**Background**

People who have lost a hand below the elbow need one that opens and closes from muscle signals in the forearm. The product is a right myoelectric prosthetic hand in a medium adult size, on a flexion wrist that can be locked. The forearm socket with its battery and electrodes exists already. A glove over the hand keeps out dirt and moisture.

**Goals**

- Each of the five digits opens and closes separately under power, through its full stroke within 1 s at 7.4 V.
- Thumb against two fingers: a tip pinch of at least 10 N.
- A grip holds when the power is off.
- Static load: 32 kg on one finger hooked round a 25 mm handle, and 90 kg on the whole hand.
- The thumb turns under power from opposite the fingers to the side, through at least 80° within 1.5 s. The wearer can also push it round by hand without harm, and the hand still knows where it stands.
- The wrist bends at least 35° each way. Free, it returns to the middle. Locked, it holds in the middle and in at least two positions each way.
- One finger works touch screens.
- The wearer can switch off all drives at the hand.
- A clinic can exchange one digit while the others stay in place.

**Constraints**

- 500 hands a year.
- At most 260 mm from the coupling's end face to the longest fingertip, 85 mm across the knuckles without the thumb, and 700 g with wrist and coupling.
- The hand fits the industry's 35 mm quick-disconnect wrist unit, in which it can be turned and taken off.
- A four-pole coaxial connector in that unit brings plus, ground and two electrode signals of 0 to 5 V.
- Supply: 7.4 V nominal, 6 to 8.4 V. The hand draws at most 26 W at 7.4 V.

The designer's answer:

**Decisions**

**1. What the loads ask of one knuckle.** A 25 mm handle bears about 24 mm from the knuckle, so 32 kg gives 314 N × 24 mm = 7.5 N m. The 90 kg, shared by four fingers, gives 220 N and 5.3 N m each, so the single finger governs. A 10 N pinch needs 5 N from each of two fingers. With the middle joint following the knuckle, a straight finger has an effective lever of 95 + 1.09 × 46.5 = 146 mm, which asks 0.73 N m. The thumb needs 10 N × 81 mm = 0.81 N m. The knuckle must hold nine times what it drives.

**2. A motor in every digit.** Motors in the palm could pull the fingers by cords. At a 5.9 mm drum radius the static load would put 7500 / 5.9 = 1270 N on a cord. A 0.8 mm braid breaks at 900 N, and a doubled one would keep a reserve of only 1.4. Changing a digit would also mean threading it again. So a 10 mm gear motor lies in each first segment, and the digit comes off as a unit. Digits about 15 mm wide at 18 mm pitch keep the knuckles narrow.

**3. A worm that walks round a fixed wheel.** Spur gears would need a brake. A single-start worm of module 0.5 on 6 mm has a lead angle of 4.8°, and its thread locks by itself above a friction of 0.08. The grease gives 0.06 to 0.10, so at worst the worm also needs the drag of its thrust face. The chain is 64 (planetary head) × 1 (bevels) × 25 (worm) = 1600:1.
- Torque: 1.5 mN m × 1600 × 0.2 = 0.48 N m steady, and about 1.15 N m at the 1.67 A limit. The 20% efficiency is an estimate.
- Speed: 30,000 rpm / 1600 = 112° a second.

The pinch lies above the steady rating, so a stalled motor is cut off after 50 ms and the worm holds the grip.

**4. Hardened steel for the digits' worm wheels.** The mesh takes 7500 / 6.25 = 1200 N. On a single tooth that is 6 × 1200 × 0.7 / (4.6 × 1.15²) = 830 MPa. Phosphor bronze yields at 300 to 450 MPa. Module 0.7 with 18 teeth would fit the same diameter, but its 6.7° lead locks only above a friction of 0.11, more than the grease gives. So the wheel is 42CrMo4 at 45 HRC, yielding at about 1300 MPa. Its throated teeth bear along a line across the face.

**5. An aluminium skeleton under a plastic skin.** The finger's load reaches the chassis' foot as about 295 N × 111 mm = 33 N m. A load-bearing moulded palm would save screws, but I estimate up to 410 MPa in the chassis, far beyond a filled polyamide. 7075-T6 yields at 500 MPa. Chassis, base plate, knuckle blocks and gear brackets are therefore milled from it. The covers are 1.5 mm glass-filled polyamide.

The motor tubes are polyamide too, with 50% glass against the covers' 30%. Their tendon channel is some 30 mm deep with 0.8 mm corners: simple for a mould's core, out of reach for a cutter. This costs strength, as the check shows.

**6. A cord bends the middle joint.** A push rod would hold the joint both ways and take every knock on the tip. A cord only pulls it shut. A doubled 0.8 mm braid fits on the palm side. Its drums on the fixed wheel draw 5.9 × π/2 = 9.3 mm as the knuckle closes. A 0.75 kg fingertip load puts about 7.4 × 46.5 / (4 × 2) = 43 N on each strand at the cord's shortest arm. A spring straightens the joint, and a tip that is knocked inward gives way. The thumb's outer joint is riveted solid.

**7. The thumb's swivel: folded drive, slipping wheel.** Motor and gearhead in line would reach 40 mm from the hand's middle, where the cover ends at 26 mm. A 4:1 transfer box puts the motor above its 16:1 gearhead; with a 32-tooth worm wheel the chain is 2048:1. That gives 0.6 N m steady, 0.98 N m at peak and 85° a second.

A locking worm could break if the thumb were pushed, so disc springs clamp the wheel with 1590 N between two greased faces. It slips at 2 × 1590 × 0.0067 × 0.06 to 0.10 = 1.3 to 2.1 N m, above the motor's peak. Timing the motor can't follow a thumb pushed by hand, so a magnet and a Hall sensor read the angle.

**8. The wrist: two short pins and a sliding shroud.** A harness led round a through axle, some 5 mm off the axis, would have to give 3.5 mm in 40°. Two pins leave the middle open, and the harness crosses the axis in a slack bow. Each pin takes 440 N of the 880 N, or 16 MPa in its 6 mm spigot.

Locked, the wrist sees 295 N × 129 mm = 38 N m from one finger. A friction clamp with one face at 12 mm radius would need 38 / (0.012 × 0.15) = 21 kN. Five hardened 2 mm pins at 10 mm radius take 760 N each, or 240 MPa in shear, if they share evenly. Together they load the right wrist pin with 760 × 4.4 = 3.3 kN, or 118 MPa. The whole shroud is the lock's slider: 3.5 mm toward the thumb locks it. Two springs centre the free wrist.

**9. Supply and wires.** One board carries six motor bridges. The electronics may draw 0.15 A besides, so motors at 3.5 A would bring the hand to 27 W, 1 W too much. The controller therefore limits them to 3.3 A together: (3.3 + 0.15) × 7.4 = 25.5 W. The palm switch cuts the 3.3 V rail and the bridges' wake line. Its plug is of another series than the motors', so the two can't be swapped. Each finger's leads run in a 28 mm loop to a clamp on the chassis, so that the knuckle pulls on no plug. The index tip has a silver-filled coat, wired through its return spring to the motor's case.

**Making, at 500 hands a year**

- Milled 7075-T6: skeleton, thumb carrier, swivel housing, wrist base and lock plate, the last two anodised black. Inner corners take cutter radii.
- Injection moulded: covers, tubes, links, tips and shrouds, with draft. Pin holes are drilled afterwards. Rubber is moulded over the tips' stems.
- Turned and plunge-hobbed: worm wheels. The digits' wheels are then hardened and ground in the bore.
- Turned, hardened and ground: worms, spindles and wrist pins.
- Metal injection moulded: ten bevel gears a hand.
- Laser-cut and folded: the thumb guard.
- Bought: gear motors, swivel motor, gearhead, coupling, coaxial socket, ball plunger, disc springs, switch, dowels and screws.

**Assembly and service**

1. Screw the wrist base to the coupling. Add centring springs, slide, rotor, pins, lock plate and shroud.
2. Screw the base plate with its swivel housing to the rotor. The shroud can only come off after this plate.
3. Fit the swivel drive. Lay its wheel beside the worm, push it into mesh, then set the clutch.
4. Build each digit from its bracket outward. Set the tendon before the tip goes on.
5. Add thumb and carrier, chassis, control board and fingers, then the lead clamp.
6. Fit the palm cover, plug in its switch from the open back, and close the back cover.

To exchange a finger, take off the back cover and lead clamp, pull its plug and undo one M3 screw. The thumb's screw is reached across the palm, with both covers off and the thumb out at the side.

**Check against the brief**

- Stroke within 1 s: met, 90 / 110 = 0.82 s, but for the last 5° of the thumb when it is out at the side, which are still open (see below).
- Pinch of 10 N: met by calculation, 1.15 / 0.081 = 14 N at the thumb; the efficiency is to be tested.
- Grip without power: to be tested, as the grease may bring the friction below the 0.08 at which the worms' thread locks by itself. With the thrust face it should hold even at 0.06: 0.06 × (1 / cos 20° + 1.7 / 3) = 0.098, above the lead's 0.083.
- 32 kg on a finger: not yet met. The motor tube has no sure reserve. A slot in its collar, to show the bracket's spigot, would bring an estimated 140 MPa in compression at the slot's ends, where a tube with 30% glass begins to give at about this load. So the collar is closed, and the tubes have 50% glass, which wears the mould sooner. Bending alone puts 314 × 12.8 / 147 = 27 MPa on the closed collar, but the peaks at the spigot's rim and beside the tendon channel must still be worked out, and a whole finger tested under the load. The wheel's root corners may see 1020 of 1300 MPa.
- 90 kg on the hand: to be tested, with the bought coupling in the load path; its maker must first state what it bears.
- Thumb turn of 80° within 1.5 s: met, 95° in 1.1 s. Pushing by hand: not yet shown. At 2.1 N m one bronze tooth sees 6 × 266 × 0.7 / (3.2 × 1.15²) = 264 MPa of 300, so its root peaks and fatigue must be worked out. Once bedded in, the clutch may slip at 1.16 N m, still above 0.98. Reading the thumb's angle is to be tested.
- Wrist: range and locked positions met, ±40° for the 35° asked, and every 20°. For its hold under 38 N m, the lock pins' shares must be worked out from their holes' tolerances. The return to the middle against the hand's own weight is to be tested. The springs give 0.4 N m there; the gloved hand's moment must be calculated, and stiffer springs fitted if it is more.
- Touch screen: to be tested.
- Off switch: met, it cuts the wake line of all six bridges.
- Digit exchange: met, one plug and one screw each.
- Length 233 of 260 mm, knuckles 73 of 85 mm, mass 631 of 700 g: met.
- Coupling: 35 mm unit fitted; its mating half must be measured first.
- Power: not yet shown. The controller's limit gives 25.5 of 26 W with the electronics, which leaves 0.06 A for errors. Those of the shunts and of the 0.15 A must be added up, and the limit lowered if they exceed it.
- Supply and signals: the four-pole socket and dividers for the electrode inputs are fitted; running from 6 to 8.4 V is to be tested.

Still open: with the thumb out at the side, it meets the hand's edge 5° before its own stop. The buyer must say whether that stroke is enough; if not, the edge must be cut back.

Trade-offs I accept: the digits have no encoders. Nothing is sealed, so the hand depends on its glove.

design.py (build123d, millimetres) builds the pieces and their assembly, and ends with product, the parts list, where each made piece names the folder of its shop programs. Its other words: bodies: what moves as one, the first standing still; joins: how the copies of a body hold; joints: a tree, each at 0 in the pose drawn; stops: copies that meet at the end of a range; couples: gears, screws, belts and cables; followers: pushed along until they touch; springs: their two ends; cables: drawn only; order: each copy with the way it comes from, and how far; show: about six seconds of the product at work; stands: false if it is held, hung or bolted down; mounted: what a wall, door or bench holds; carries: the load of its use; yearly: how many are made in a year; spec: the ratings, loads, sizes and flows of such a product; drives: what moves each axis; tools: tool points with their payload. Part 1 of 4:

FILE: design.py
"""Myoelectric prosthetic hand, right, medium, on a lockable flexion wrist and a quick-disconnect coupling."""

import math
from bisect import bisect
from functools import cache
from itertools import accumulate

from build123d import *


# ---- Axes. The back of the hand faces -y, the thumb is at -x, the coupling's end face is z = 0.
LONG, SHORT = 48.5, 44.5  # knuckle pivot to middle joint, along the tube
FINGERS = {"index": (-27, -6, 137, LONG), "middle": (-9, -8.5, 139.5, LONG), "ring": (9, -7.5, 134.5, SHORT), "little": (27, -4.3, 129.5, SHORT)}
OPEN, STROKE = 20, 90  # an open digit leans 20 degrees to the palm
LINK_BEND, LINK_RATIO = 7, 1.09  # middle joint: bend when straight, and turn for each degree of the knuckle
SWIVEL_AT, SWIVEL_TILT = (-16.5, 7.8, 59), 10  # centre of the swivel wheel; its axis leans to the back
SWIVEL_RANGE, SWIVEL_POSE = (-5, 90), 80  # 0: thumb opposite the fingers, 90: out at the side
THUMB_OUT, THUMB_UP, THUMB_DROOP = 17, 24.5, 10  # thumb pivot from the swivel wheel; droop of its block
THUMB_POSE = 66  # of the same stroke as a finger's
WRIST_Z, WRIST_RANGE, WRIST_STEP = 35.5, 40, 20

# ---- Digit drive, about the knuckle pivot: x across, y to the palm, z along the digit.
MOTOR_Y, MOTOR_D, MOTOR_L, MOTOR_Z = -14, 10, 36, -2
NOSE_D, NOSE_PITCH, NOSE_L = 5.5, 0.5, 1.7  # threaded nose of motors and gearheads
DIGIT_NOSE_D = 7  # a digit's motor goes in with its bevel fitted
LEAD_IN = 0.3  # chamfer on tongues, sockets, bores and shaft ends
SHAFT_D, SHAFT_FLAT, SHAFT_L, SHAFT_IN = 2, 0.7, 5.4, 6.95  # D shafts: the flat's distance from the axis
MODULE, PRESSURE, BACKLASH = 0.5, 20, 0.04  # worm gearing
SHIFT, TOOTH_GAIN = 0.2, 0.3  # the wheels' teeth stand so many modules further out than standard and are so much thicker, the worm's harder thread lower and thinner
WORM_D, WORM_L, JOURNAL_D, JOURNAL_END = 6, 8, 2.5, 7
WORM_TIP, WORM_ROOT = WORM_D / 2 + (1 - SHIFT) * MODULE, WORM_D / 2 - (1.25 + SHIFT) * MODULE
HOB_R = WORM_TIP + MODULE / 4  # the wheels' hob is the worm, with the root clearance added
THROAT_D, THROAT_DEEP = 7, 0.25  # the hollow that is turned in a wheel's rim
WHEEL_TEETH, WHEEL_FACE, WHEEL_RIM_D, TENDON_D = 25, 4.6, 11, 0.8
WHEEL_W = WHEEL_FACE + 2 * TENDON_D  # a drum for the tendon on each side of the teeth
WORM_LEAD = math.pi * MODULE
HELIX = math.degrees(math.atan(MODULE / WORM_D))
WORM_Z = -(WHEEL_TEETH * MODULE + WORM_D) / 2
SMOOTH = (12, 132)  # the wheel's sector without teeth, from the palm side over the top
KEY_R, KEY_ANGLE, KEY_D = 5.8, -34, 2  # cross screw that keys the wheel
ANCHOR_R, ANCHOR_ANGLE, ANCHOR_D, ANCHOR_SINK = 4.3, -67, 1.2, 1  # tendon hole, away from the teeth that work, and its chamfer from the drum's face
DRUM_RAMP = [(-3.5, -5.6), (-0.8, -5.5, 2), (2.9, -1.9)]  # from the rim to that hole; the drums end before the block's bridge
GUIDE_AT, GUIDE_PIN = (-6.7, 4.6), (1.5, 10)  # the lower of the tendon's two guide rollers
BEVEL_MODULE, BEVEL_TEETH, BEVEL_R = 0.4, 15, 3.2
BEVEL_FRONT, BEVEL_BACK, BEVEL_HUB, BEVEL_HUB_D = 1.9, 4.4, 5.4, 4.4  # from the apex
BUSH_D, BUSH_L, BUSH_FLANGE_D, BUSH_FLANGE = 4, 3.8, 6, 0.55
PLUG_D, PLUG_PITCH, PLUG_L, PLUG_NOSE, PLUG_KEY = 8, 0.5, 4.2, 1, 5.2
FLOAT, RUN, BOND, PRESS = 0.05, 0.03, 0.02, 0.025  # end float; running clearance off a shaft; play of a seat with retaining compound; interference
BORE_END = -WORM_L / 2 - FLOAT - BUSH_FLANGE
PLUG_START = WORM_L / 2 + FLOAT
SPINDLE_D, SPINDLE_HEAD_D = 3, 3.8
PLATE_Z, PLATE_T, DIGIT_W = 5.5, 1, 14.6
PLATE_TOP = PLATE_Z + PLATE_T
BRACKET_W, SLOT_W, BOSS_D, BOSS_Y, LUG_Y, LUG_R = 11.2, WHEEL_W + 2 * FLOAT, 9.8, 8.3, -1.3, 3
SPIGOT_D, SPIGOT_H = 12.2, 5.5
SHELF_D, SHELF_Y = 11.8, -13  # the round shelf that the motor stands on
SKIRT_D, SKIRT_Z, SKIRT_WINDOW_Y = 12, 1.2, -15.5  # the spigot runs on under the plate, and leads the tube's bending into the side walls
OPEN_Y = -4.5  # the shroud ends straight, before the knuckle block's cheeks
COLLAR_SCREW = (4.35, -3.6)
HOOK_Y, HOOK_W, HOOK_X = -11, 1.3, 6.35  # the shroud's hooks pass notches in the plate
HOOK_FRONT = HOOK_Y + HOOK_W / 2
WIRE_WAY = (-8.3, -0.3, 2)  # y, z, diameter; the motor leads are potted in it
BLOCK_W, BLOCK_GAP, BLOCK_SLOT, BLOCK_FOOT, BLOCK_PALM = 14.5, 11.5, 5.2, -18, 10
NOSE_ROOT, NOSE_TIP, NOSE_BEVEL = (BLOCK_PALM, -7.5), (6.5, 1.9), 1  # the block's sloping nose, and the bevel along its sides
OPEN_STOP, SHUT_STOP = 6.2, -1.43  # the block's floor and the top of its bridge end the stroke
SHOULDER_Z = (OPEN_STOP - BOSS_Y * math.cos(math.radians(OPEN))) / math.sin(math.radians(OPEN))
BLOCK_FLOOR, BLOCK_ARCH = -16.7, 5.5  # the bracket's pocket ends in an arch, which carries the tongue's load out to the cheeks
TONGUE, TONGUE_Y, TONGUE_FILLET, DIGIT_SCREW_Z = (8.5, 7, 8), 3.8, 1, -22.5  # it reaches under the palm wall
DIGIT_SCREW_SINK = 0.2  # the head's cone seats so far under the chassis' face, and leaves the block no play
THUMB_TONGUE, THUMB_TONGUE_Y = (8, 6, 3.5), -0.5
SHROUD_WALL, SHROUD_FLOOR = 0.9, -14.1
SHROUD_ROWS = [(-14.5, -10.8, 5.4, 3.7), (-12.8, -13.7, 6.3, 4.6), (-10.5, -16.3, 6.9, 5.6), (-7.2, -18.7, 7.25, 6.5), (-3.5, -20.3, 7.3, 6.9),
               (1, -21.3, 7.3, 7.1), (10, -21.3, 7.3, 7.1)]  # z, back, half width, corner radius

# ---- Tube and middle joint; sizes of the joint count from its pivot.
TUBE_R, HEAD_R, HEAD_CORNER, KEEL_Y, COLLAR_H, LUG_H = 6.65, 6.15, 4.6, 8, 7.5, 4.2
BORE_TOP, LOBE_R, SPRING_SLOT, CORD_SLOT = -8.8, 2.7, 3, 3.5
ROLLER_AT, ROLLER_D, ROLLER_L, PIN_D, ROLLER_BOSS = (7.3, -9.7), 2.6, 4.9, 1, 8  # the white roller keeps the tendon in its window
HEAD_GUIDE_AT, COUPLER_D, COUPLER_L = (3.9, -7.6), 2.8, 10.4  # upper guide roller, and the sleeve that the tendon takes a turn round
LINK_W, LINK_GAP, LINK_R, SEAM_Z = 14.9, 12.6, 5.8, 10
TANG_Z, THUMB_TANG_Z, TANG_PALM = 24.5, 21, 3.2
ADJUSTER_Y, ADJUSTER_UP, ADJUSTER_L, ADJUSTER_SLOT, ADJUSTER_HEAD = 1.15, 1, 4.5, 1, (3.6, 2.2, 1.4)  # M2; its head: diameter, height, depth of the slot
PIVOT_HEAD_D, PIVOT_D, PIVOT_L, PIVOT_SEAT = 5, 2, 4.2, 6.05
RIVET_D, RIVET_AT, LOCK_RIVET_AT = 2, (2, 3.8), (-2.9, 3.6)
HEAD_PIN_D, SPRING_PIN_AT, EARTH_HOLE = 1.5, (-2.1, 23), (-2.5, 1)  # the spring's two pins; y and size of the hole for the touch wire
TIP_SCREW_Y, TIP_SCREW_Z, TIP_SEAT = 0.8, (13.3, 18.1), -4.1
SPRING_D, SPRING_WIRE, SPRING_COILS, SPRING_HOOK = 2.7, 0.35, 41, 1.6  # the last: room inside each hook
SPRING_FREE = (SPRING_COILS + 1) * SPRING_WIRE + 2 * SPRING_HOOK
TIP_ROWS = [(10, -5.6, 5.4, 5.8, 2.7), (19, -5, 5.5, 5.45, 2.6), (22, -4.8, 5.5, 5.55, 2.5), (29, -4.3, 5.6, 5.5, 2.4), (32, -3.9, 5.9, 5.3, 2.3),
            (34.5, -2.2, 6.4, 4.9, 2.1), (37.5, -0.5, 7.2, 4.8, 2), (43, 1.5, 9.1, 4.7, 2), (52, 4.7, 12.3, 4.6, 2)]  # z, back, palm, half width, fullness
TIP_PAD, PAD_Z, LITTLE_SCALE = ((9, 42.6), (4.2, 50.8)), 32, 0.66  # the rubber's flat face, and its seam
TIP_STEM, STEM_W = [(-1.2, 31), (4.2, 31), (6.8, 42.5, 1), (4.4, 46.6, 0.6)], 3  # the blade inside the rubber
THUMB_ROWS = [(10, -5.5, 5.4, 5.8, 2.7), (19, -5.2, 5.6, 5.6, 2.6), (23.5, -5, 5.6, 5.4, 2.4), (26.5, -4.4, 5.6, 5.3, 2.3), (29, -2.6, 5.6, 5, 2.1),
              (33, -2.5, 5.4, 4.9, 2), (40.5, -2.4, 5.2, 4.8, 2)]
THUMB_PAD, THUMB_PAD_Z = ((5.5, 33.2), (-2.1, 39.5)), 23.5
THUMB_STEM = [(-1.4, 22.5), (3.8, 22.5), (3.6, 32.4, 1), (-1, 36.2, 0.5)]

# ---- Palm
BASE_Z, BASE_T = 47, 2.5
DECK = BASE_Z + BASE_T
PROW = [(-27.8, 20.5, 12.5), (-27.8, 3, 14), (-24.9, -8.3, 1)]  # the thumb side of base plate and swivel housing
BASE_PLAN = [*PROW, (-20.6, -8.3, 2), (-18.5, -18.6, 8), (25, -18.6, 14), (25, 19.2, 14), (-3, 19.2, 10), (-9, 20.5, 10)]
ROTOR_SCREWS, ROTOR_DOWELS = [(x, y) for x in (-3, 4.2) for y in (-4.2, 4.2)], [(-6, 0), (6, 0)]  # from the coupling's axis
HARNESS_D, HARNESS_SLEEVE = 3.4, (2.7, 3.3, 12)
DOWEL, HOUSING_DOWELS, BOX_DOWELS = (2, 5), [(-23.5, 13), (-11, -5.5)], [(18.9, -7.3), (18.9, 2)]
DOWEL_SEAT = DOWEL[1] - BASE_T + 0.6
HOUSING_SCREWS, CAP_PEGS, BOX_SCREWS = [(-11, 17.3), (-5.8, 11.5)], [(-18, 18.2), (-6, 16.2)], [(18.8, 5.5), (18.8, 9.9)]
LUG_SCREW_X, LUG_SCREW_Z, BASE_LUG = (-4.5, 9), 52.3, (6, -8.3, 54.6)  # rear lugs: width, front, top
FRAME_BACK, FRAME_FRONT, BEAM_FRONT, TAB_H, TUNNEL = -14, -11.5, -1.5, 9.5, (3.6, 76)
RIB_X, RIB_T, BOSS_W = 1.5, 3.5, 6
BUTTRESS_X, BUTTRESS_FRONT, BUTTRESS_Z = (4.7, 7.7), 13, 75.5  # stiffens the leg up to the tunnel's roof
FOOT_X, FOOT_FRONT, FOOT_T, FOOT_Z = (-2.7, 15.3), 15, 4.2, DECK + 3.5  # the leg's foot stands on a pad of the base plate
PAD_PLAN = [(FOOT_X[0], FOOT_FRONT, 1.5), (FOOT_X[0], 8.8, 1), (-0.7, 7, 2.1), (-0.7, 2, 1), (2, 0.3, 1), (7, 2.4, 2.1), (FOOT_X[1], 2.4, 1.5), (FOOT_X[1], FOOT_FRONT, 1.5)]
FOOT_SCREWS, FOOT_SEAT_D, FOOT_SEAT_Z = [(1, 11.2), (11.4, 8)], 7.2, FOOT_Z + 4  # one M4 on each side of the buttress
COVER_SCREWS, PALM_SCREW = [(-22.5, 112.5, -23.2), (27.5, 107, -20.6), (1.5, 52.8, -16.4)], (1.5, 80, 10.4)  # x, z, y of the head's seat
PALM_BOSS_Y = 7.5
BOARD_Y, BOARD_T, BOARD_AT = -15.2, 1, (2, 83)
BOARD_PLAN = [(-14, -20, 2), (14, -20, 2), (24, 10, 2), (24, 19, 2), (-24, 19, 2), (-24, 10, 2)]
BOARD_SCREWS = [(6, -16.5), (-20, 13), (20, 13)]
PLUGS = {"index": (-14, 15.5, 90), "middle": (-6.5, 15.5, 90), "ring": (6.5, 15.5, 90), "little": (14, 15.5, 90), "thumb": (-16, 3, 180), "swivel": (-13.8, -5, 180),
         "switch": (17, 4.8, 0), "harness": (-6, -14.6, 270)}  # x, y on the board, and the way that the mouth faces
SWITCH_PITCH, SWITCH_PLUG_H = 1.2, 1.4  # JST ACH, pressed in from above: its lead and the motors' fit only their own sockets
SENSOR_PLUG, SENSOR_PITCH, SENSOR_PLUG_H = (-15.8, 7.95), 0.8, 2.3  # it stands upright
SENSOR_WIRES = ["SCL", "GND", "+3V3", "SDA"]
SENSOR_AT, SENSOR_PLAN, SENSOR_POST_X = (-3.5, -7.5, 94.3), (-9.2, 3, -4, 4, 1), -6.5  # the swivel sensor's board on its post: screw, outline about it
SENSOR_CHIP, SENSOR_HOLES = (-6.3, 1.5), [(-8.2 + 1.27 * k, -2.95) for k in range(4)]  # on that board; the chip faces the middle of the magnet's swing
FRAME_WAY, GROMMET = (-4, 60.5), (5, 3, 8, 1.5)  # x, z of the harness hole; its grommet: hole, bore, flange, panel
CLAMP_X, CLAMP_Z, CLAMP_W, CLAMP_T, CLAMP_SCREWS = (-14.5, 18.5), 107, 4.4, 2.5, (-8.25, 12.25)  # the bar that grips the fingers' leads
WIRE_D, WIRE_SQUEEZE = 0.6, 0.05
WALL, DRAFT = 1.5, 1
CUFF_Z = 59  # both covers stand upright to this crease, and flare above it
BACK_ROWS = [(47, -21.2, 25.8, -18.9, 12), (CUFF_Z, -21.5, 25.8, -19.6, 12), (70, -24, 28, -21.4, 12), (82, -26.8, 30.4, -23.4, 11.5), (96, -30.2, 33.4, -25.4, 11),
             (110, -34.1, 36.1, -27.3, 10), (119, -36.1, 36.4, -28.5, 9.5), (131, -36.4, 36.4, -30.1, 9.4), (140, -36.4, 36.4, -31, 9.4),
             (146, -36.3, 36.3, -31, 9.3), (156, -36, 36, -29.6, 9)]  # z, thumb side, little finger's side, back, corner
CROWN, CROWN_X, HOOD_R, HOOD_UP, HOOD_SLOPE = 0.0041, -1.5, 9.3, 12.3, 13  # arch of the back; knuckle hoods
VALLEY_DEEP, SCOOPS = 5, [(134.5, 141.5), (134.5, 141.5), (129, 133.5)]  # between the hoods; where each valley's ramp begins and ends
FINS, FIN_W, FIN_Y = [(-18, 123, 139), (0, 123, 140), (18, 118, 132)], 2.3, -0.3  # between the knuckle blocks: x, and from z to z
PALM_ROWS = [(47, 19.6, 13), (CUFF_Z, 19.2, 13), (70, 16.4, 12), (80, 12.8, 11), (90, 8.8, 10), (100, 5.8, 9), (118, 4.2, 8)]  # z, front, corner
PALM_EDGE, SWITCH_AT = -1.4, (17, 15.4, 62)
SLIDE_SWITCH_L = 8.5  # body length along the travel
SLIDE_SWITCH_W = 3.7  # body width
SLIDE_SWITCH_H = 3.5  # body height, along the lever
SLIDE_SWITCH_TURN = 0  # 0: lever up from the board, 90: lever level with the board
SLIDE_SWITCH_MID = 1.75  # height of the body's middle above the board
SLIDE_SWITCH_LEVER = 4  # how far the lever stands out
SLIDE_SWITCH_LEVER_X = 2  # lever size along the travel
SLIDE_SWITCH_LEVER_Y = 1.5  # lever size across
SLIDE_SWITCH_TRAVEL = 2  # travel from one position to the next
SLIDE_SWITCH_WAYS = 2  # positions
SLIDE_SWITCH_PINS = [[-2.5, 0], [0, 0], [2.5, 0]]  # pins' places on the board, x and y
SLIDE_SWITCH_PEGS = []  # x of the frame's solder legs, if it has them
SLIDE_SWITCH_PIN = 0.6  # pin width

# ---- Thumb swivel
SWIVEL_TEETH, SWIVEL_FACE = 32, 3.2
SWIVEL_CENTRES = (SWIVEL_TEETH * MODULE + WORM_D) / 2
DRIVE_Y = SWIVEL_AT[1] - SWIVEL_CENTRES * math.cos(math.radians(SWIVEL_TILT))
DRIVE_Z = SWIVEL_AT[2] - SWIVEL_CENTRES * math.sin(math.radians(SWIVEL_TILT))
HOUSING_TOP, BARREL_R, WELL_D, WELL_STEP, WELL_FLOOR = 55.8, 5.3, 18, -2.4, -4.3
HOUSING_X = SWIVEL_AT[0] - BORE_END + BUSH_L
HOUSING_PLAN = [*PROW, (HOUSING_X, -8.3, 0.5), (HOUSING_X, 9.2, 2), (-3, 9.2, 1), (-3, 19.2, 1), (-9, 20.5, 10)]
CAP_TOP, CAP_HUMP, CAP_WALL, CAP_HOLE = 64.3, 68.4, 1.1, (7, 14.8)  # the hole: y, diameter
SWIVEL_BUSH, HUB_Z, SPIGOT_TOP, CROSS_PIN, CROSS_PIN_Z = (4, 8, 4), 7.2, 11.2, (1.5, 8), 9.3
HUB_BORE_L = SPIGOT_TOP - HUB_Z + 0.6
CLUTCH_LEAD_IN = 0.2  # on the wheel's bore
CLUTCH_BORE, CLUTCH_FACE_D = 12, 14.8  # the wheel is a ring, gripped on both sides between these diameters
CLUTCH_SEAT_D, CLUTCH_SEAT_TOP, CLUTCH_D, CLUTCH_PITCH = 6, 1.5, 5, 0.5  # the spigot's seat for the washer, and its thread
WASHER_T, WASHER_HUB = 0.8, 2.9
CLUTCH_PIN, CLUTCH_PIN_Z, CLUTCH_SLOT = (2, 10), -0.2, 2.1  # keys the washer to the spigot
DISC, NESTED = (14, 7.2, 0.8, 0.875), 2  # disc springs as clamped: two nested pairs, rim to rim
STACK_Z, STACK_H = SWIVEL_FACE / 2 + WASHER_T, 2 * (DISC[3] + (NESTED - 1) * DISC[2])
NUT_FLATS, NUT_H, NUT_SLEEVE = 9, 1.2, (7, 3.1)  # its sleeve guides the discs
LIMIT_PIN, LIMIT_Z, LIMIT_FLAT = (3, 10), 41.5, 3.5  # a flat on the carrier meets this pin in the chassis at both ends of the swivel
PIVOT_BAR_Y, LIMIT_SCREW_L, LIMIT_SCREW_Z = 4, 8, 49  # a set screw in the pivot bar's face bears on that pin; its height along the swivel axis
MAGNET, MAGNET_Y = (5, 3), 6.5  # in the carrier's back; it passes 5 to 7 mm from the sensor, with 15 to 50 mT
CARRIER_BACK, CARRIER_TOP, CARRIER_W, POST_W = -23.5, 44.5, 12.6, 7.5
GUARD_T, GUARD_GAP, GUARD_HOLE_D = 1.2, 15.4, 4.2
GUARD_SIDE = [(3.2, -20.5, 1.5), (1.2, -18.6, 1.5), (1.2, 0.5, 4), (-13.6, 0.5, 4), (-15.8, -14, 3), (-7, -21, 1.5)]
GUARD_HOLES = [(-2.2, -4.5), (-2.2, -10.8), (-2.2, -17.1), (-8.9, -4.5), (-8.9, -11.5)]
SPUR_MODULE, PINION_TEETH, SPUR_TEETH, SPUR_FACE = 0.3, 14, 28, 1.6
SPUR_CENTRES = SPUR_MODULE * (PINION_TEETH + SPUR_TEETH) / 2
GEARHEAD_L, SWIVEL_MOTOR_L, BOX_X, BOX_T, BOX_W, LID_T = 14, 24, 16.2, 5.5, 12, 1
SLEEVE_D, SLEEVE_L, SLEEVE_PLAY = 4, 8.2, 0.05

# ---- Wrist and coupling. The whole shroud is the lock's slider: it stands at its unlocked end, beside the coupling's axis.
LOCK_TRAVEL = 3.5
WRIST_X = -LOCK_TRAVEL / 2  # sizes of coupling, base and rotor count from here
COUPLING_D, COUPLING_H, BALLS, BALL_D, BALL_Z = 35, 18, 20, 2.5, 5.7  # the industry's quick-disconnect wrist coupling
COUPLING_SCREW, COAX_D, COAX_TOP = (4.8, 6.5), 11, 14
WRIST_R, WRIST_FLAT, RIDGE_R, GABLE, GABLE_FOOT = 26.2, 22.6, 10.3, 48, 25.7
WINDOW_W, WINDOW_Y, WRIST_EDGE_R = 24.4, 13, 1.3
SHROUD_SCREW_X, SHROUD_SCREW_DOWN = 16.3, 4.2
ROTOR_W, ROTOR_HALF = 17.5, 8.5
ROTOR_GAP, CAM_Z, CHEEK_R, TAIL_R = 9, WRIST_Z + 1, 12, 14.6  # the flat between the rotor's cheeks; the lock's cheek; the stops' cheek
FLOOR_Z, POCKET_Z, POCKET_Y, STOP_WALL, GUIDE_WALL = 22.5, 20.5, 10.6, (17, 29), (12.6, 34.3)  # walls: outer face and top
ARM_X = ROTOR_W / 2 + 2 * FLOAT
LEFT_ARM, RIGHT_ARM = (-ARM_X - 4.5, -ARM_X), (ARM_X, 12.5)
WRIST_PIN_D, WRIST_PIN_L, WRIST_SPIGOT_D, WRIST_SPIGOT_L = 7, 12, 6, 4.2
CENTRING_SPRING, CENTRING_Y, CENTRING_H, CENTRING_ROOF = (7, 0.9, 6.5, 20.3), 6.2, 10.1, 1  # outside, wire, coils, free length; 0.4 N m at the middle, 0.7 at the ends
LOCK_X, LOCK_T, LOCK_HALF = WRIST_X + RIGHT_ARM[1] + LOCK_TRAVEL, 6, 12
LOCK_PINS, LOCK_PIN, LOCK_R, LOCK_SEAT_D = 5, (2, 12), 10, 2.1  # 1.25 clear of the rotor, or 2.25 in it
LOCK_SPRING, SPRING_PAD_X = (8.4, 0.55, 4, 19), -23.2  # 4.5 N unlocked, 3 N locked; the flat inside the shroud that it pushes on
PLUNGER_ANGLE, PLUNGER_SEAT_R, GROOVE_D, GROOVE_DEEP = -25, 12, 2.6, 0.45  # the detent, and its two grooves in the wrist pin
BALL_PLUNGER_D, BALL_PLUNGER_L, BALL_PLUNGER_NOSE, BALL_PLUNGER_S = 4, 9, 2.5, 0.8  # thread, length, ball, stroke
BALL_PLUNGER_SLOT, BALL_PLUNGER_DEEP = 0.6, 0.7  # its screwdriver slot


# ---------------------------------------------------------------- sketches and bodies that several pieces use
def polar(r, angle):
    return r * math.cos(math.radians(angle)), r * math.sin(math.radians(angle))


def turned(point, angle):
    return polar(math.hypot(*point), math.degrees(math.atan2(point[1], point[0])) + angle)


def outline(corners, plane=Plane.XY):
    """A face through corners (x, y) or (x, y, radius)."""
    if sum(a[0] * b[1] - b[0] * a[1] for a, b in zip(corners, corners[1:] + corners[:1])) < 0:
        corners = corners[::-1]
    points, bends = [Vector(c[0], c[1]) for c in corners], []
    for k, (p, corner) in enumerate(zip(points, corners)):
        a, b = (points[k - 1] - p).normalized(), (points[(k + 1) % len(points)] - p).normalized()
        r, half = corner[2] if len(corner) > 2 else 0, math.radians(a.get_angle(b)) / 2
        bends.append([p + a * r / math.tan(half), p + (a + b).normalized() * (r / math.sin(half) - r), p + b * r / math.tan(half)] if r else [p])
    edges = []
    for bend, after in zip(bends, bends[1:] + bends[:1]):
        if len(bend) > 1:
            edges.append(Edge.make_three_point_arc(*bend))
        if (after[0] - bend[-1]).length > 1e-6:
            edges.append(Edge.make_line(bend[-1], after[0]))
    return plane * Face(Wire(edges))


def mirrored(half):
    """The corners of a shape that is symmetric about x = 0."""
    return half + [(-c[0], *c[1:]) for c in half[::-1] if c[0]]


def oblong(x0, x1, y0, y1, r=0):
    return [(x0, y0, r), (x1, y0, r), (x1, y1, r), (x0, y1, r)]


def at_x(x):
    return Plane.YZ.offset(x)


def at_y(y):
    return Plane.XZ.offset(-y)


def at_z(z):
    return Plane.XY.offset(z)


def lofted(*faces, ruled=True):
    return Solid.make_loft([f.outer_wire() for f in faces], ruled)


def prism(corners, at, start, end):
    return Solid.extrude(outline(corners, at(start)), at(end).origin - at(start).origin)


def rod(d, start, end, end_d=None):
    """A cylinder, or a cone, between two points."""
    way = Vector(end) - Vector(start)
    plane = Plane(Vector(start), z_dir=way)
    return Solid.make_cone(d / 2, end_d / 2, way.length, plane) if end_d else Solid.make_cylinder(d / 2, way.length, plane)


def bored(d, at, along, depth, sink=0):
    """What a drill leaves: a hole with its point, and a 90 degree countersink of that diameter."""
    top = [(sink / 2, 1), (sink / 2, 0), (d / 2, (d - sink) / 2)] if sink else [(d / 2, 1)]
    section = outline([(0, 1), *top, (d / 2, -depth), (0, -depth - 0.15 * d)], Plane.XZ)
    return Plane(Vector(at), z_dir=-Vector(along)) * Solid.revolve(section, 360, Axis.Z)


def mouth(d, at, along, lead_in=LEAD_IN):
    """The chamfer of a bore."""
    return rod(d + 2 * lead_in, at, Vector(at) + Vector(along) * (lead_in + 0.1), d - 0.2)


def tongue_body(size, x, y, foot, play=0.0):
    """A block's tongue with its chamfered end or, with play, the socket, whose chamfered mouth clears the tongue's root fillet."""
    wide, thick, long = size
    section = lambda z, grow: outline(oblong(x - wide / 2 - grow, x + wide / 2 + grow, y - thick / 2 - grow, y + thick / 2 + grow, 1.6 + grow), at_z(foot + z))
    levels = [(0, play + TONGUE_FILLET), (-TONGUE_FILLET, play), (-long - 0.2, play)] if play else [(0, 0), (LEAD_IN - long, 0), (-long, -LEAD_IN)]
    return lofted(*[section(*level) for level in levels])


def shaft_section(play=0.0):
    """The D section of shafts and of the bores on them, flat toward +x."""
    r, flat = SHAFT_D / 2 + play, SHAFT_FLAT + play
    half = math.sqrt(r * r - flat * flat)
    return Face(Wire([Edge.make_three_point_arc((flat, half), (-r, 0), (flat, -half)), Edge.make_line((flat, -half), (flat, half))]))


def tooth_half_angle(r, module, teeth, backlash):
    pitch, involute = module * teeth / 2, lambda a: math.tan(a) - a
    base = pitch * math.cos(math.radians(PRESSURE))
    return math.degrees((math.pi * module / 2 - backlash) / 2 / pitch + involute(math.radians(PRESSURE)) - involute(math.acos(min(base / r, 1))))


def toothed(flank, teeth):
    """A wheel's outline from one flank, given as (radius, half angle) at root, middle and tip; a tooth points along +x."""
    edges = []
    for k in range(teeth):
        rise, fall, following = ([Vector(*polar(r, 360 * n / teeth + side * a)) for r, a in flank] for n, side in ((k, -1), (k, 1), (k + 1, -1)))
        edges += [Edge.make_three_point_arc(*rise), Edge.make_line(rise[2], fall[2]), Edge.make_three_point_arc(*fall[::-1]), Edge.make_line(fall[0], following[0])]
    return Face(Wire(edges))


def gear_outline(module, teeth, backlash=BACKLASH):
    radii = [module * (teeth / 2 + h) for h in (-1.25, 0, 1)]
    return toothed([(r, tooth_half_angle(r, module, teeth, backlash)) for r in radii], teeth)


worm_gap = lambda r: WORM_LEAD / 2 + TOOTH_GAIN + 2 * (r - WORM_D / 2) * math.tan(math.radians(PRESSURE))
throat_r = lambda teeth: MODULE * (teeth / 2 + 1 + SHIFT)
root_r = lambda teeth, z: (MODULE * teeth + WORM_D) / 2 - math.sqrt(HOB_R ** 2 - z * z)


def gap_angle(teeth, r, z, side):
    """How far to one side the hob's thread sweeps at radius r and height z, as it rolls with the wheel."""
    pitch, reach = MODULE * teeth / 2, math.acos(min(root_r(teeth, z) / r, 1))

    def swept(turn):
        depth = pitch + WORM_D / 2 - r * math.cos(turn)
        flank = (WORM_LEAD + BACKLASH - worm_gap(math.hypot(depth, z))) / 2 + side * WORM_LEAD * math.atan2(z, depth) / math.tau
        return math.degrees(turn + (flank - r * math.sin(turn)) / pitch)

    return side * max(map(swept, steps(-reach, reach, 60)))


def tooth_gap(teeth, z):
    """The section of one gap at height z."""
    root, rim = root_r(teeth, z), throat_r(teeth) + 0.1 + z * z / THROAT_D
    radii = [root + (rim - root) * t * t for t in steps(0, 1, 6)]
    left, right = ([Vector(*polar(r, gap_angle(teeth, r, z, side)), z) for r in radii] for side in (1, -1))
    flanks = [Edge.make_spline(points, parameters=list(range(7))) for points in (right, left[::-1])]
    return Face(Wire([flanks[0], Edge.make_line(right[-1], left[-1]), flanks[1], Edge.make_line(left[0], right[0])]))


def worm_wheel_blank(teeth, face):
    with BuildPart() as blank:
        Cylinder(throat_r(teeth) + THROAT_DEEP, face)
        Torus(throat_r(teeth) + THROAT_D / 2, THROAT_D / 2, mode=Mode.SUBTRACT)
    return blank.part


def worm_wheel_teeth(teeth, face):
    """Throated, right-handed and centred on z = 0; a tooth points along +x. Each touches the worm on a line across its face, in molybdenum disulphide grease."""
    gap = lofted(*[tooth_gap(teeth, z) for z in steps(-face / 2 - 0.1, face / 2 + 0.1, 8)], ruled=False)
    with BuildPart() as wheel:
        add(worm_wheel_blank(teeth, face))
        with PolarLocations(0, teeth, start_angle=180 / teeth):
            add(gap, mode=Mode.SUBTRACT)
    return wheel.part


def row_at(rows, z):
    """The row at z, on curves through the given rows that never overshoot them."""
    k = min(max(bisect([r[0] for r in rows], z) - 1, 0), len(rows) - 2)
    rate = lambda i: [(b - a) / (rows[i + 1][0] - rows[i][0]) for a, b in zip(rows[i], rows[i + 1])]
    slope = lambda i: [2 * p * q / (p + q) if p * q > 0 else 0 for p, q in zip(rate(max(i - 1, 0)), rate(min(i, len(rows) - 2)))]
    h = rows[k + 1][0] - rows[k][0]
    t = (z - rows[k][0]) / h
    return [(1 + 2 * t) * (1 - t) ** 2 * a + t * (1 - t) ** 2 * h * p + t * t * (3 - 2 * t) * b + t * t * (t - 1) * h * q
            for a, b, p, q in zip(rows[k], rows[k + 1], slope(k), slope(k + 1))]


def steps(start, end, count):
    return [start + (end - start) * k / count for k in range(count + 1)]


LEAN = math.tan(math.radians(DRAFT))
KEY_AT, ANCHOR_AT = polar(KEY_R, KEY_ANGLE), polar(ANCHOR_R, ANCHOR_ANGLE)
HEAD_PIN_AT, STOP_RIVET_AT = turned(LOCK_RIVET_AT, -LINK_BEND), turned(RIVET_AT, -LINK_BEND)


# ---------------------------------------------------------------- digit drive
def make_gear_bracket():
    half, boss = BRACKET_W / 2, BOSS_D / 2
    wall_y, shelf_z, floor_z = BORE_END - BUSH_L, MOTOR_Z - NOSE_L, -12.1
    side = [(LUG_Y, PLATE_Z), (LUG_Y, LUG_R, 1.55), (LUG_R, LUG_R, 2.7), (LUG_R, -4), (BOSS_Y, -4), (BOSS_Y, -15), (5.4, -15), (2.5, floor_z, 2), (wall_y, floor_z),
            (wall_y, shelf_z, 1.55), (SHELF_Y, shelf_z), (SHELF_Y, PLATE_Z)]
    plate = mirrored([(7.2, MOTOR_Y - 7.2, 7.2), (7.2, -8), (half, OPEN_Y), (half, LUG_Y)])
    with BuildPart() as bracket:
        extrude(outline(side, Plane.YZ), half, both=True)
        extrude(outline(mirrored([(half, WORM_Z - boss - 0.1, half), (half, 8)]), Plane.XZ), 20, both=True, mode=Mode.INTERSECT)
        with BuildSketch(at_y(LUG_R)):  # boss for the end plug; its shoulders meet the block when the digit is open
            Rectangle(20, 40)
            with Locations((0, WORM_Z)):
                Circle(boss, mode=Mode.SUBTRACT)
            add(outline(mirrored([(boss - 0.2, WORM_Z - 1.35), (half + 0.1, WORM_Z + 2), (half + 0.1, SHOULDER_Z)])), mode=Mode.SUBTRACT)
        extrude(amount=-8, mode=Mode.SUBTRACT)
        extrude(outline(plate, at_z(PLATE_Z)), PLATE_T)
        add([rod(SPIGOT_D, (0, MOTOR_Y, PLATE_TOP), (0, MOTOR_Y, PLATE_TOP + SPIGOT_H)), rod(SKIRT_D, (0, MOTOR_Y, SKIRT_Z), (0, MOTOR_Y, PLATE_Z)),
             rod(SHELF_D, (0, SHELF_Y, shelf_z), (0, SHELF_Y, PLATE_Z))])
        extrude(outline([(-22, MOTOR_Z), (SKIRT_WINDOW_Y, MOTOR_Z, 1.55), (SKIRT_WINDOW_Y, SKIRT_Z, 1.55), (-22, SKIRT_Z)], Plane.YZ), 8, both=True, mode=Mode.SUBTRACT)
        add(mouth(MOTOR_D + 0.1, (0, MOTOR_Y, PLATE_TOP + SPIGOT_H), (0, 0, -1)), mode=Mode.SUBTRACT)
        for way in (-1, 1):
            x = way * (HOOK_X + 2)
            extrude(outline(oblong(x - 2, x + 2, HOOK_Y - 0.8, HOOK_Y + 0.8), at_z(PLATE_Z)), PLATE_T, mode=Mode.SUBTRACT)
            add(bored(1.6, (way * COLLAR_SCREW[0], COLLAR_SCREW[1], PLATE_TOP), (0, 0, -1), 5.4), mode=Mode.SUBTRACT)
        add(rod(MOTOR_D + 0.1, (0, MOTOR_Y, MOTOR_Z), (0, MOTOR_Y, 15)), mode=Mode.SUBTRACT)
        add(rod(DIGIT_NOSE_D, (0, MOTOR_Y, shelf_z), (0, MOTOR_Y, MOTOR_Z)), mode=Mode.SUBTRACT)
        for y0, y1, floor in ((-12, 2, WIRE_WAY[1]), (-7.9, 5.7, -6), (BORE_END + 0.2, 5.7, -7.2)):  # slot for tendon and wheel
            extrude(outline(oblong(-SLOT_W / 2, SLOT_W / 2, y0, y1, 1.55), at_z(floor)), 25, mode=Mode.SUBTRACT)
        add(rod(PLUG_D - PLUG_PITCH, (0, BORE_END, WORM_Z), (0, BOSS_Y, WORM_Z)), mode=Mode.SUBTRACT)
        add(rod(PLUG_D, (0, PLUG_START - 0.5, WORM_Z), (0, BOSS_Y, WORM_Z)), mode=Mode.SUBTRACT)
        add(rod(BUSH_D, (0, wall_y, WORM_Z), (0, BORE_END, WORM_Z)), mode=Mode.SUBTRACT)
        add([rod(SPINDLE_D + 0.05, (-8, 0, 0), (8, 0, 0)), mouth(SPINDLE_D + 0.05, (-half, 0, 0), (1, 0, 0))], mode=Mode.SUBTRACT)
        add([rod(d, (-8, y, z), (8, y, z)) for y, z, d in (WIRE_WAY, (*GUIDE_AT, GUIDE_PIN[0]))], mode=Mode.SUBTRACT)
    return bracket.part


def wheel_reliefs():
    """The sector that loses its teeth, and the open seat of the wheel screw."""
    sector = prism([(0, 0), *[polar(12, a) for a in steps(*SMOOTH, 2)]], at_z, -WHEEL_W, WHEEL_W) - rod(WHEEL_RIM_D, (0, 0, -WHEEL_W), (0, 0, WHEEL_W))
    return [sector, rod(KEY_D, (*KEY_AT, -WHEEL_W), (*KEY_AT, WHEEL_W)), Rot(0, 0, KEY_ANGLE) * prism(oblong(KEY_R, KEY_R + 2, -0.85, 0.85), at_z, -WHEEL_W, WHEEL_W)]


def drum_relief(way):
    """What is cut from the drum on one side of the wheel."""
    return prism([*DRUM_RAMP, (DRUM_RAMP[-1][0], 8), (9, 8), (9, -8), (DRUM_RAMP[0][0], -8)], at_z, way * WHEEL_FACE / 2, way * WHEEL_W)


def make_worm_wheel():
    """Hobbed all round, then cut to a sector; x points to the palm, y along the knuckle block.
    Its teeth hold the finger's static load, so it is hardened right through and ground in the bore."""
    with BuildPart() as wheel:
        add(Rot(0, 0, KEY_ANGLE) * worm_wheel_teeth(WHEEL_TEETH, WHEEL_FACE))
        Cylinder(WHEEL_RIM_D / 2, WHEEL_W)
        add([*wheel_reliefs(), drum_relief(-1), drum_relief(1)], mode=Mode.SUBTRACT)
        Cylinder((SPINDLE_D + RUN) / 2, WHEEL_W, mode=Mode.SUBTRACT)
        with Locations(ANCHOR_AT):
            Cylinder(ANCHOR_D / 2, WHEEL_W, mode=Mode.SUBTRACT)
        add([mouth(ANCHOR_D, (*ANCHOR_AT, way * WHEEL_W / 2), (0, 0, -way), ANCHOR_SINK) for way in (-1, 1)], mode=Mode.SUBTRACT)
        add(mouth(SPINDLE_D + RUN, (0, 0, -WHEEL_W / 2), (0, 0, 1)), mode=Mode.SUBTRACT)
    return wheel.part


def make_spindle():
    """Hardened and ground, as long as the block is wide; its head stops it flush."""
    r, head = SPINDLE_D / 2, SPINDLE_HEAD_D / 2
    with BuildPart() as spindle:
        revolve(outline([(0, 0), (head, 0), (r, r - head), (r, LEAD_IN - BLOCK_W), (r - LEAD_IN, -BLOCK_W), (0, -BLOCK_W)], Plane.XZ), Axis.Z)
    return spindle.part


WORM_END, WORM_SEAT = MOTOR_Y + BEVEL_FRONT, MOTOR_Y + BEVEL_HUB


def worm_blank():
    journal, seat, end = (JOURNAL_D - RUN) / 2, SHAFT_D / 2, WORM_L / 2
    return Solid.revolve(outline([(0, WORM_END), (seat - LEAD_IN, WORM_END), (seat, WORM_END + LEAD_IN), (seat, WORM_SEAT), (journal, WORM_SEAT), (journal, -end), (WORM_ROOT - 0.1, -end),
                                  (WORM_TIP, 0.7 - end), (WORM_TIP, end - 0.7), (WORM_ROOT - 0.1, end), (journal, end), (journal, JOURNAL_END - 0.2), (journal - 0.2, JOURNAL_END),
                                  (0, JOURNAL_END)], Plane.XZ), 360, Axis.Z)


def make_worm_shaft():
    """Single start, right-handed; a groove lies on +x at z = 0. The bevel sits on the D end."""
    groove = outline([(r, way * worm_gap(r) / 2) for r, way in ((WORM_ROOT, -1), (WORM_TIP + 0.2, -1), (WORM_TIP + 0.2, 1), (WORM_ROOT, 1))], Plane.XZ)
    turn = Solid.sweep(groove, Wire([Edge.make_helix(WORM_LEAD, WORM_LEAD, WORM_D / 2)]), is_frenet=True)
    with BuildPart() as worm:
        add(worm_blank())
        for k in range(-3, 3):
            add(Pos(0, 0, k * WORM_LEAD) * turn, mode=Mode.SUBTRACT)
        extrude(outline(oblong(SHAFT_FLAT, 2, -2, 2), at_z(WORM_END)), WORM_SEAT - WORM_END, mode=Mode.SUBTRACT)
    return worm.part


def make_worm_bush():
    """Takes the worm's thrust on its flange."""
    bore, seat = JOURNAL_D / 2, BUSH_D / 2 + 0.01
    with BuildPart() as bush:
        revolve(outline([(bore, -BUSH_L), (seat - 0.2, -BUSH_L), (seat, 0.3 - BUSH_L), (seat, 0), (BUSH_FLANGE_D / 2, 0), (BUSH_FLANGE_D / 2, BUSH_FLANGE), (bore, BUSH_FLANGE)], Plane.XZ), Axis.Z)
    return bush.part


def make_end_plug():
    """The worm's far bearing; screwed in until the end float is right, with a pin key."""
    r = PLUG_D / 2
    with BuildPart() as plug:
        revolve(outline([(JOURNAL_D / 2, 0), (r - 0.8, 0), (r - 0.8, PLUG_NOSE - 0.4), (r, PLUG_NOSE + 0.3), (r, PLUG_L - 0.35), (r - 0.35, PLUG_L), (JOURNAL_D / 2, PLUG_L)], Plane.XZ), Axis.Z)
        for way in (-1, 1):
            add(bored(1.2, (way * PLUG_KEY / 2, 0, PLUG_L), (0, 0, -1), 1.5), mode=Mode.SUBTRACT)
    return plug.part

def make_bevel_gear():
    """Mitre gear; the apex is the origin, the hub is toward +z."""
    cone, virtual = BEVEL_MODULE * BEVEL_TEETH / math.sqrt(2), BEVEL_TEETH * math.sqrt(2)
    flank = [(math.tan(math.pi / 4 + math.atan(h * BEVEL_MODULE / cone)), math.sqrt(2) * tooth_half_angle(cone + h * BEVEL_MODULE, BEVEL_MODULE, virtual, 0.04)) for h in (-1.2, 0, 0.9)]
    ends = [at_z(z) * toothed([(r * z, a) for r, a in flank], BEVEL_TEETH) for z in (BEVEL_FRONT, BEVEL_BACK)]
    with BuildPart() as gear:
        loft(ends, ruled=True)
        Cylinder(BEVEL_R, 2 * BEVEL_HUB, mode=Mode.INTERSECT)
        add(rod(BEVEL_HUB_D, (0, 0, BEVEL_BACK), (0, 0, BEVEL_HUB)))
        extrude(shaft_section(0.015), BEVEL_HUB, dir=(0, 0, 1), mode=Mode.SUBTRACT)
        add(rod(SHAFT_D + LEAD_IN, (0, 0, BEVEL_HUB), (0, 0, BEVEL_HUB - 0.5), SHAFT_D + LEAD_IN - 1), mode=Mode.SUBTRACT)
    return gear.part


NOSE_PLANE = Plane((0, *NOSE_ROOT), x_dir=(1, 0, 0), z_dir=Vector(0, *NOSE_TIP) - Vector(0, *NOSE_ROOT))


def knuckle_block(tongue, tongue_y):
    side = [(-4, BLOCK_FOOT), (-4, 5.5, 3.9), (*NOSE_TIP, 0.6), (*NOSE_ROOT, 22), (BLOCK_PALM, BLOCK_FOOT)]
    gap, bevel = BLOCK_GAP / 2, mirrored([(BLOCK_W / 2 + 1, -30), (BLOCK_W / 2 + 1, -NOSE_BEVEL - 1), (BLOCK_W / 2 - NOSE_BEVEL - 1, 1)])
    with BuildPart() as block:
        extrude(outline(side, Plane.YZ), BLOCK_W / 2, both=True)
        extrude(outline(mirrored([(BLOCK_W / 2, -5), (BLOCK_W / 2, BLOCK_PALM, 2.5)])), 20, both=True, mode=Mode.INTERSECT)
        extrude(outline(bevel, NOSE_PLANE), 30, both=True, mode=Mode.INTERSECT)
        for top, floor in ((9, 3.25), (-4.8, OPEN_STOP)):  # room for the bracket, behind and under the bridge
            add(prism(mirrored([(gap, BLOCK_FLOOR, BLOCK_ARCH), (gap, top, 1.55)]), at_y, -5, floor), mode=Mode.SUBTRACT)
        add(prism(oblong(-gap, gap, SHUT_STOP, 9), at_y, -5, 11), mode=Mode.SUBTRACT)
        add(prism(oblong(-BLOCK_SLOT / 2, BLOCK_SLOT / 2, -7.6, 9, 1.55), at_y, -5, 11), mode=Mode.SUBTRACT)
        add(tongue_body(tongue, 0, tongue_y, BLOCK_FOOT))
        fillet(block.faces().filter_by(Plane.XY).group_by(Axis.Z)[1][0].inner_wires()[0].edges(), TONGUE_FILLET)
        add(bored(SPINDLE_D + BOND, (-BLOCK_W / 2, 0, 0), (1, 0, 0), BLOCK_W, sink=SPINDLE_HEAD_D), mode=Mode.SUBTRACT)
        add(bored(KEY_D + 0.05, (-BLOCK_W / 2, *KEY_AT), (1, 0, 0), BLOCK_W / 2, sink=4.5), mode=Mode.SUBTRACT)
        add(rod(KEY_D, (0, *KEY_AT), (8, *KEY_AT)), mode=Mode.SUBTRACT)
    return block.part


def make_knuckle_block():
    with BuildPart() as block:
        add(knuckle_block(TONGUE, TONGUE_Y))
        add(rod(3, (0, -1, DIGIT_SCREW_Z), (0, 8, DIGIT_SCREW_Z)), mode=Mode.SUBTRACT)
    return block.part


def make_thumb_block():
    with BuildPart() as block:
        add(knuckle_block(THUMB_TONGUE, THUMB_TONGUE_Y))
        add(rod(3, (0, THUMB_TONGUE_Y, -25), (0, THUMB_TONGUE_Y, -16)), mode=Mode.SUBTRACT)
    return block.part


# ---------------------------------------------------------------- digit mouldings
@cache
def shroud_body(wall=0.0):
    """The knuckle shroud's outside, or with a wall its room; both run on past the rims."""
    faces = []
    for z in steps(SHROUD_ROWS[0][0] + wall, PLATE_Z + 0.8 + wall, 12):
        row, below = (row_at(SHROUD_ROWS, h) for h in (z, z - 0.1))
        back = row[1] + wall * math.hypot(1, (below[1] - row[1]) / 0.1)
        half = row[2] - wall * math.hypot(1, (below[2] - row[2]) / 0.1)
        front = OPEN_Y + 1 + wall
        faces.append(outline(mirrored([(half - 0.1, back, row[3] - wall), (half - 0.1 + 0.012 * (front - back), front)]), at_z(z)))
    floor = [(-25, SHROUD_FLOOR + wall + 0.35), (0, SHROUD_FLOOR + wall - 0.1), (0, 12), (-25, 12)]
    return lofted(*faces, ruled=False) & prism(floor, at_x, -9, 9)


def shroud_trim():
    """All that lies over the shroud's upper rim, which falls both ways from the hooks."""
    return prism([(-25, PLATE_Z - 0.2), (HOOK_FRONT, PLATE_Z - 0.03), (0, PLATE_Z - 0.16), (0, 14), (-25, 14)], at_x, -9, 9)


def shroud_hooks():
    hook = [(HOOK_X + 0.12, PLATE_Z - 0.4), (7.15, PLATE_Z - 0.4), (7.15, PLATE_TOP + 1.2), (HOOK_X + 0.25, PLATE_TOP + 1.2), (HOOK_X - 0.4, PLATE_TOP + 0.3),
            (HOOK_X - 0.4, PLATE_TOP + 0.1), (HOOK_X + 0.12, PLATE_TOP + 0.1)]
    return [prism([(way * x, z) for x, z in hook], at_y, HOOK_FRONT - HOOK_W, HOOK_FRONT) for way in (-1, 1)]


def make_knuckle_shroud():
    with BuildPart() as shroud:
        add(shroud_body())
        add([shroud_body(SHROUD_WALL), shroud_trim(), prism(oblong(-9, 9, -16, 14), at_y, OPEN_Y, 2)], mode=Mode.SUBTRACT)
        add(shroud_hooks())
    return shroud.part


def tube_core(length):
    """What the mould's long core leaves: spigot seat with its lead-in, a cone on to the motor bore, tendon channel, and a pocket in the head."""
    top, seat = length + BORE_TOP, PLATE_TOP + SPIGOT_H + 0.2
    r, bore = SPIGOT_D / 2 + 0.07, MOTOR_D / 2 + 0.09
    round_part = [(0, PLATE_TOP - 1), (r + LEAD_IN, PLATE_TOP - 1), (r + LEAD_IN, PLATE_TOP), (r + 0.05, PLATE_TOP + LEAD_IN), (r, seat), (bore + 0.26, seat + 0.8), (bore, top), (0, top)]
    channel = lambda z, half, front: outline(mirrored([(half, 3), (half, front, 0.8)]), at_z(z))
    pocket = lambda z, half: outline(mirrored([(half, -half, half - 0.9), (half, half - 4.8, 0.25)]), at_z(z))
    return [Pos(0, MOTOR_Y) * s for s in (Solid.revolve(outline(round_part, Plane.XZ), 360, Axis.Z), lofted(channel(PLATE_TOP - 1, SLOT_W / 2 + 0.1, 6.95), channel(top, 2.3, 6.6)),
                                          lofted(pocket(top - 1, 4.6), pocket(length - 2.2, 4.3)))]


def head_pockets(length, roller):
    """The window for the rollers, and the tendon's and the spring's slots; all open to the palm. The thumb has no tendon."""
    drafted = lambda half, z0, z1, y: lofted(outline(oblong(-half, half, z0, z1), at_y(y)), outline(oblong(-half - 0.2, half + 0.2, z0 - 0.2, z1 + 0.2), at_y(y + 11)))
    half = CORD_SLOT / 2
    pockets = [(ROLLER_L / 2 + 0.1, ROLLER_AT[1] - 2, -3.6, 2.1), (half + 0.05, -5.5, -1.4, 0.75), (half, -2, 3, 1.55), (half - 0.05, 1.65, 8, -3.9)]
    return [Pos(0, MOTOR_Y, length) * drafted(*sizes) for sizes in (pockets if roller else [(SPRING_SLOT / 2, 2.3, 8, -3.9)])]


def tube_outside(length, roller):
    """Collar, tube and head, before the core and the pin holes; the mould parts at the motor's axis."""
    collar_top, at_joint = PLATE_TOP + COLLAR_H, Pos(0, MOTOR_Y, length)
    collar = mirrored([(DIGIT_W / 2 - 0.1, MOTOR_Y - DIGIT_W / 2, 7.1), (DIGIT_W / 2, MOTOR_Y + 0.3), (7.1, -8.3, 2), (5.95, -3.5), (BRACKET_W / 2 - 0.3, LUG_Y, 1.4),
                       (2.2, LUG_Y, 1.4), (1.9, OPEN_Y - 0.5)])
    collar_side = [(-22, PLATE_TOP), (0, PLATE_TOP), (0, PLATE_TOP + LUG_H - 0.05), (-5.4, PLATE_TOP + LUG_H), (-6.2, collar_top - 0.15), (MOTOR_Y, collar_top), (-22, collar_top - 0.15)]
    keel = lambda z, half: outline(mirrored([(half, MOTOR_Y + 1.5), (half - 0.9, MOTOR_Y + 4.8, 6), (3.6, MOTOR_Y + KEEL_Y, 1)]), at_z(z))
    stop = STOP_RIVET_AT[0] - COUPLER_D / 2
    head_cut = [(stop, 8), (stop, 2.5), (LOBE_R, 1.2, 2.2), (LOBE_R, -1.1, 2.2), (1.55, -2.2), (1.55, -4.1), (5.4, -5.6), (KEEL_Y + 0.5, -9), (10, -9), (10, 8)]
    with BuildPart() as tube:
        bullet = [(0, PLATE_TOP + 1), (TUBE_R + 0.05, PLATE_TOP + 1), (HEAD_R, length + HEAD_R, HEAD_CORNER), (0, length + HEAD_R + 0.04)]
        add(Pos(0, MOTOR_Y) * Solid.revolve(outline(bullet, Plane.XZ), 360, Axis.Z))
        add(lofted(keel(PLATE_TOP + 1, TUBE_R - 0.3), keel(length - 3, HEAD_R - 0.3)))
        add(prism(collar, at_z, PLATE_TOP, collar_top + 1) & prism(collar_side, at_x, -9, 9))
        add(at_joint * prism(head_cut, at_x, -9, 9), mode=Mode.SUBTRACT)
        if roller:
            add(at_joint * rod(3.4, (-ROLLER_BOSS / 2, *ROLLER_AT), (ROLLER_BOSS / 2, *ROLLER_AT)))
        add(head_pockets(length, roller), mode=Mode.SUBTRACT)
        for way in (-1, 1):
            add(at_joint * prism(oblong(way * PIVOT_SEAT, way * 8, -3, 3), at_y, -3, 3), mode=Mode.SUBTRACT)
    return tube.part


def collar_holes():
    """For the two screws, and for the shroud's hooks."""
    return [hole for way in (-1, 1) for hole in (rod(1.8, (way * COLLAR_SCREW[0], COLLAR_SCREW[1], PLATE_TOP - 1), (way * COLLAR_SCREW[0], COLLAR_SCREW[1], PLATE_TOP + LUG_H + 0.1)),
                                                 prism(oblong(way * (HOOK_X - 0.55), way * 8, PLATE_TOP - 1, PLATE_TOP + 1.35), at_y, HOOK_Y - 0.8, HOOK_Y + 0.8))]


def tube_pin_holes(roller):
    return [((0, 0), PIVOT_D), (HEAD_PIN_AT, HEAD_PIN_D if roller else RIVET_D), *[(ROLLER_AT, PIN_D), (HEAD_GUIDE_AT, GUIDE_PIN[0])] * roller]


def motor_tube(length, roller=True):
    with BuildPart() as tube:
        add(tube_outside(length, roller))
        add(tube_core(length) + collar_holes(), mode=Mode.SUBTRACT)
        add([Pos(0, MOTOR_Y, length) * rod(d, (-8, *at), (8, *at)) for at, d in tube_pin_holes(roller)], mode=Mode.SUBTRACT)
        if length == LONG:
            add(rod(EARTH_HOLE[1], (0, MOTOR_Y + EARTH_HOLE[0], length - 3), (0, MOTOR_Y + EARTH_HOLE[0], length + 2)), mode=Mode.SUBTRACT)
    return tube.part


def make_long_tube():
    return motor_tube(LONG)


def make_short_tube():
    return motor_tube(SHORT)


def make_thumb_tube():
    return motor_tube(SHORT, roller=False)


def tang_section(z, grow=0.0):
    slim = (z - SEAM_Z) / (TANG_Z - SEAM_Z)
    half = 3.2 - 0.2 * slim + grow
    return outline(oblong(-half, half, -4.1 + 0.6 * slim - grow, TANG_PALM - 0.2 * slim + grow, 1.2 + grow), at_z(z))


def cord_way(z, grow=0.0):
    """The section of the tendon's way along the tang."""
    return outline(oblong(-1.1 - grow, 1.1 + grow, TANG_PALM + 0.05 - grow, TANG_PALM + TENDON_D + 0.15 + grow), at_z(z))


def link_outside(thumb):
    """Yoke and tang; the mould parts at the pivot's height."""
    half = LINK_W / 2
    rows = [(-6.2, half - 0.12, 5.7, 0.9), (0, half, LINK_R, 0.9), (3, half - 0.04, 5.75, 1.4), (SEAM_Z, 5.85, 5.5, 4)]
    with BuildPart() as link:
        loft([outline(oblong(-w, w, -d, d, r), at_z(z)) for z, w, d, r in rows], ruled=True)
        extrude(outline(mirrored([(LINK_R - 0.15, -LINK_R, 5.5), (LINK_R + 0.4, 12)]), Plane.YZ), 9, both=True, mode=Mode.INTERSECT)
        loft([tang_section(SEAM_Z), tang_section(THUMB_TANG_Z if thumb else TANG_Z)], ruled=True)
        slot = lambda z, grow: outline(oblong(-SPRING_SLOT / 2 - grow, SPRING_SLOT / 2 + grow, -8, -0.9 + grow), at_z(z))
        loft([slot(5, 0), slot(TANG_Z + 1, 0.2)], ruled=True, mode=Mode.SUBTRACT)
        if not thumb:
            loft([cord_way(6), cord_way(SEAM_Z, 0.04)], ruled=True, mode=Mode.SUBTRACT)
    return link.part


def link_room():
    """Room for the tube's head, and on the palm side for its roller."""
    half = LINK_GAP / 2
    head = prism(mirrored([(half + 0.12, -8), (half - 0.05, 7.05, 4.7)]), at_y, -7, 7)
    return [head, prism([(2.2, 5), (2.4, 7.2), (5.2, 9.3), (7, 9.3), (7, 5)], at_x, -6, 6) & prism(mirrored([(5.9, 4), (4.8, 9.6, 2)]), at_y, 0, 8)]


def link_holes(thumb):
    """Cross holes: place, diameter, whether tapped."""
    return [((0, 0), PIVOT_HEAD_D, False), (RIVET_AT, RIVET_D, False), (LOCK_RIVET_AT, RIVET_D, False) if thumb else (SPRING_PIN_AT, PIN_D, False),
            *[((TIP_SCREW_Y, z), 2, True) for z in TIP_SCREW_Z]]


def joint_link(thumb):
    with BuildPart() as link:
        add(link_outside(thumb))
        add(link_room(), mode=Mode.SUBTRACT)
        add([rod(d, (-9, *at), (9, *at)) for at, d, _ in link_holes(thumb)], mode=Mode.SUBTRACT)
        if not thumb:
            add(bored(2, (0, ADJUSTER_Y, TANG_Z), (0, 0, -1), ADJUSTER_L + 0.4), mode=Mode.SUBTRACT)
    return link.part


def make_finger_link():
    return joint_link(thumb=False)


def make_thumb_link():
    return joint_link(thumb=True)


def oval(z, back, palm, half, fullness):
    """A section between an ellipse (2) and a square, with a slight crease where the mould parts."""
    mid, deep, edges = (back + palm) / 2, (palm - back) / 2, []
    for way in (-1, 1):
        fine = [Vector(way * half * s ** (2 / fullness), mid + way * deep * math.copysign(abs(c) ** (2 / fullness), c) * (1 - 0.03 * s ** (2 / fullness)), z)
                for c, s in ((math.cos(t), max(round(math.sin(t), 9), 0)) for t in steps(0, math.pi, 200))]
        run = [0, *accumulate((b - a).length for a, b in zip(fine, fine[1:]))]
        spots = [(bisect(run, s) - 1, s) for s in steps(0, run[-1], 8)[1:-1]]
        points = [fine[0], *(fine[i] + (fine[i + 1] - fine[i]) * ((s - run[i]) / (run[i + 1] - run[i])) for i, s in spots), fine[-1]]
        edges.append(Edge.make_spline(points, [Vector(way * end, -way * 0.03, 0) * (run[-1] / 8) for end in (1, -1)], parameters=list(range(9)), scale=False))
    return Wire(edges)


shortened = lambda z: min(z, PAD_Z + LITTLE_SCALE * (z - PAD_Z))
TIP_SHAPES = {"finger": (TIP_ROWS, TIP_PAD, TIP_STEM, PAD_Z), "thumb": (THUMB_ROWS, THUMB_PAD, THUMB_STEM, THUMB_PAD_Z),
              "little": ([(shortened(z), *rest) for z, *rest in TIP_ROWS], *([(y, shortened(z), *rest) for y, z, *rest in corners] for corners in (TIP_PAD, TIP_STEM)), PAD_Z)}
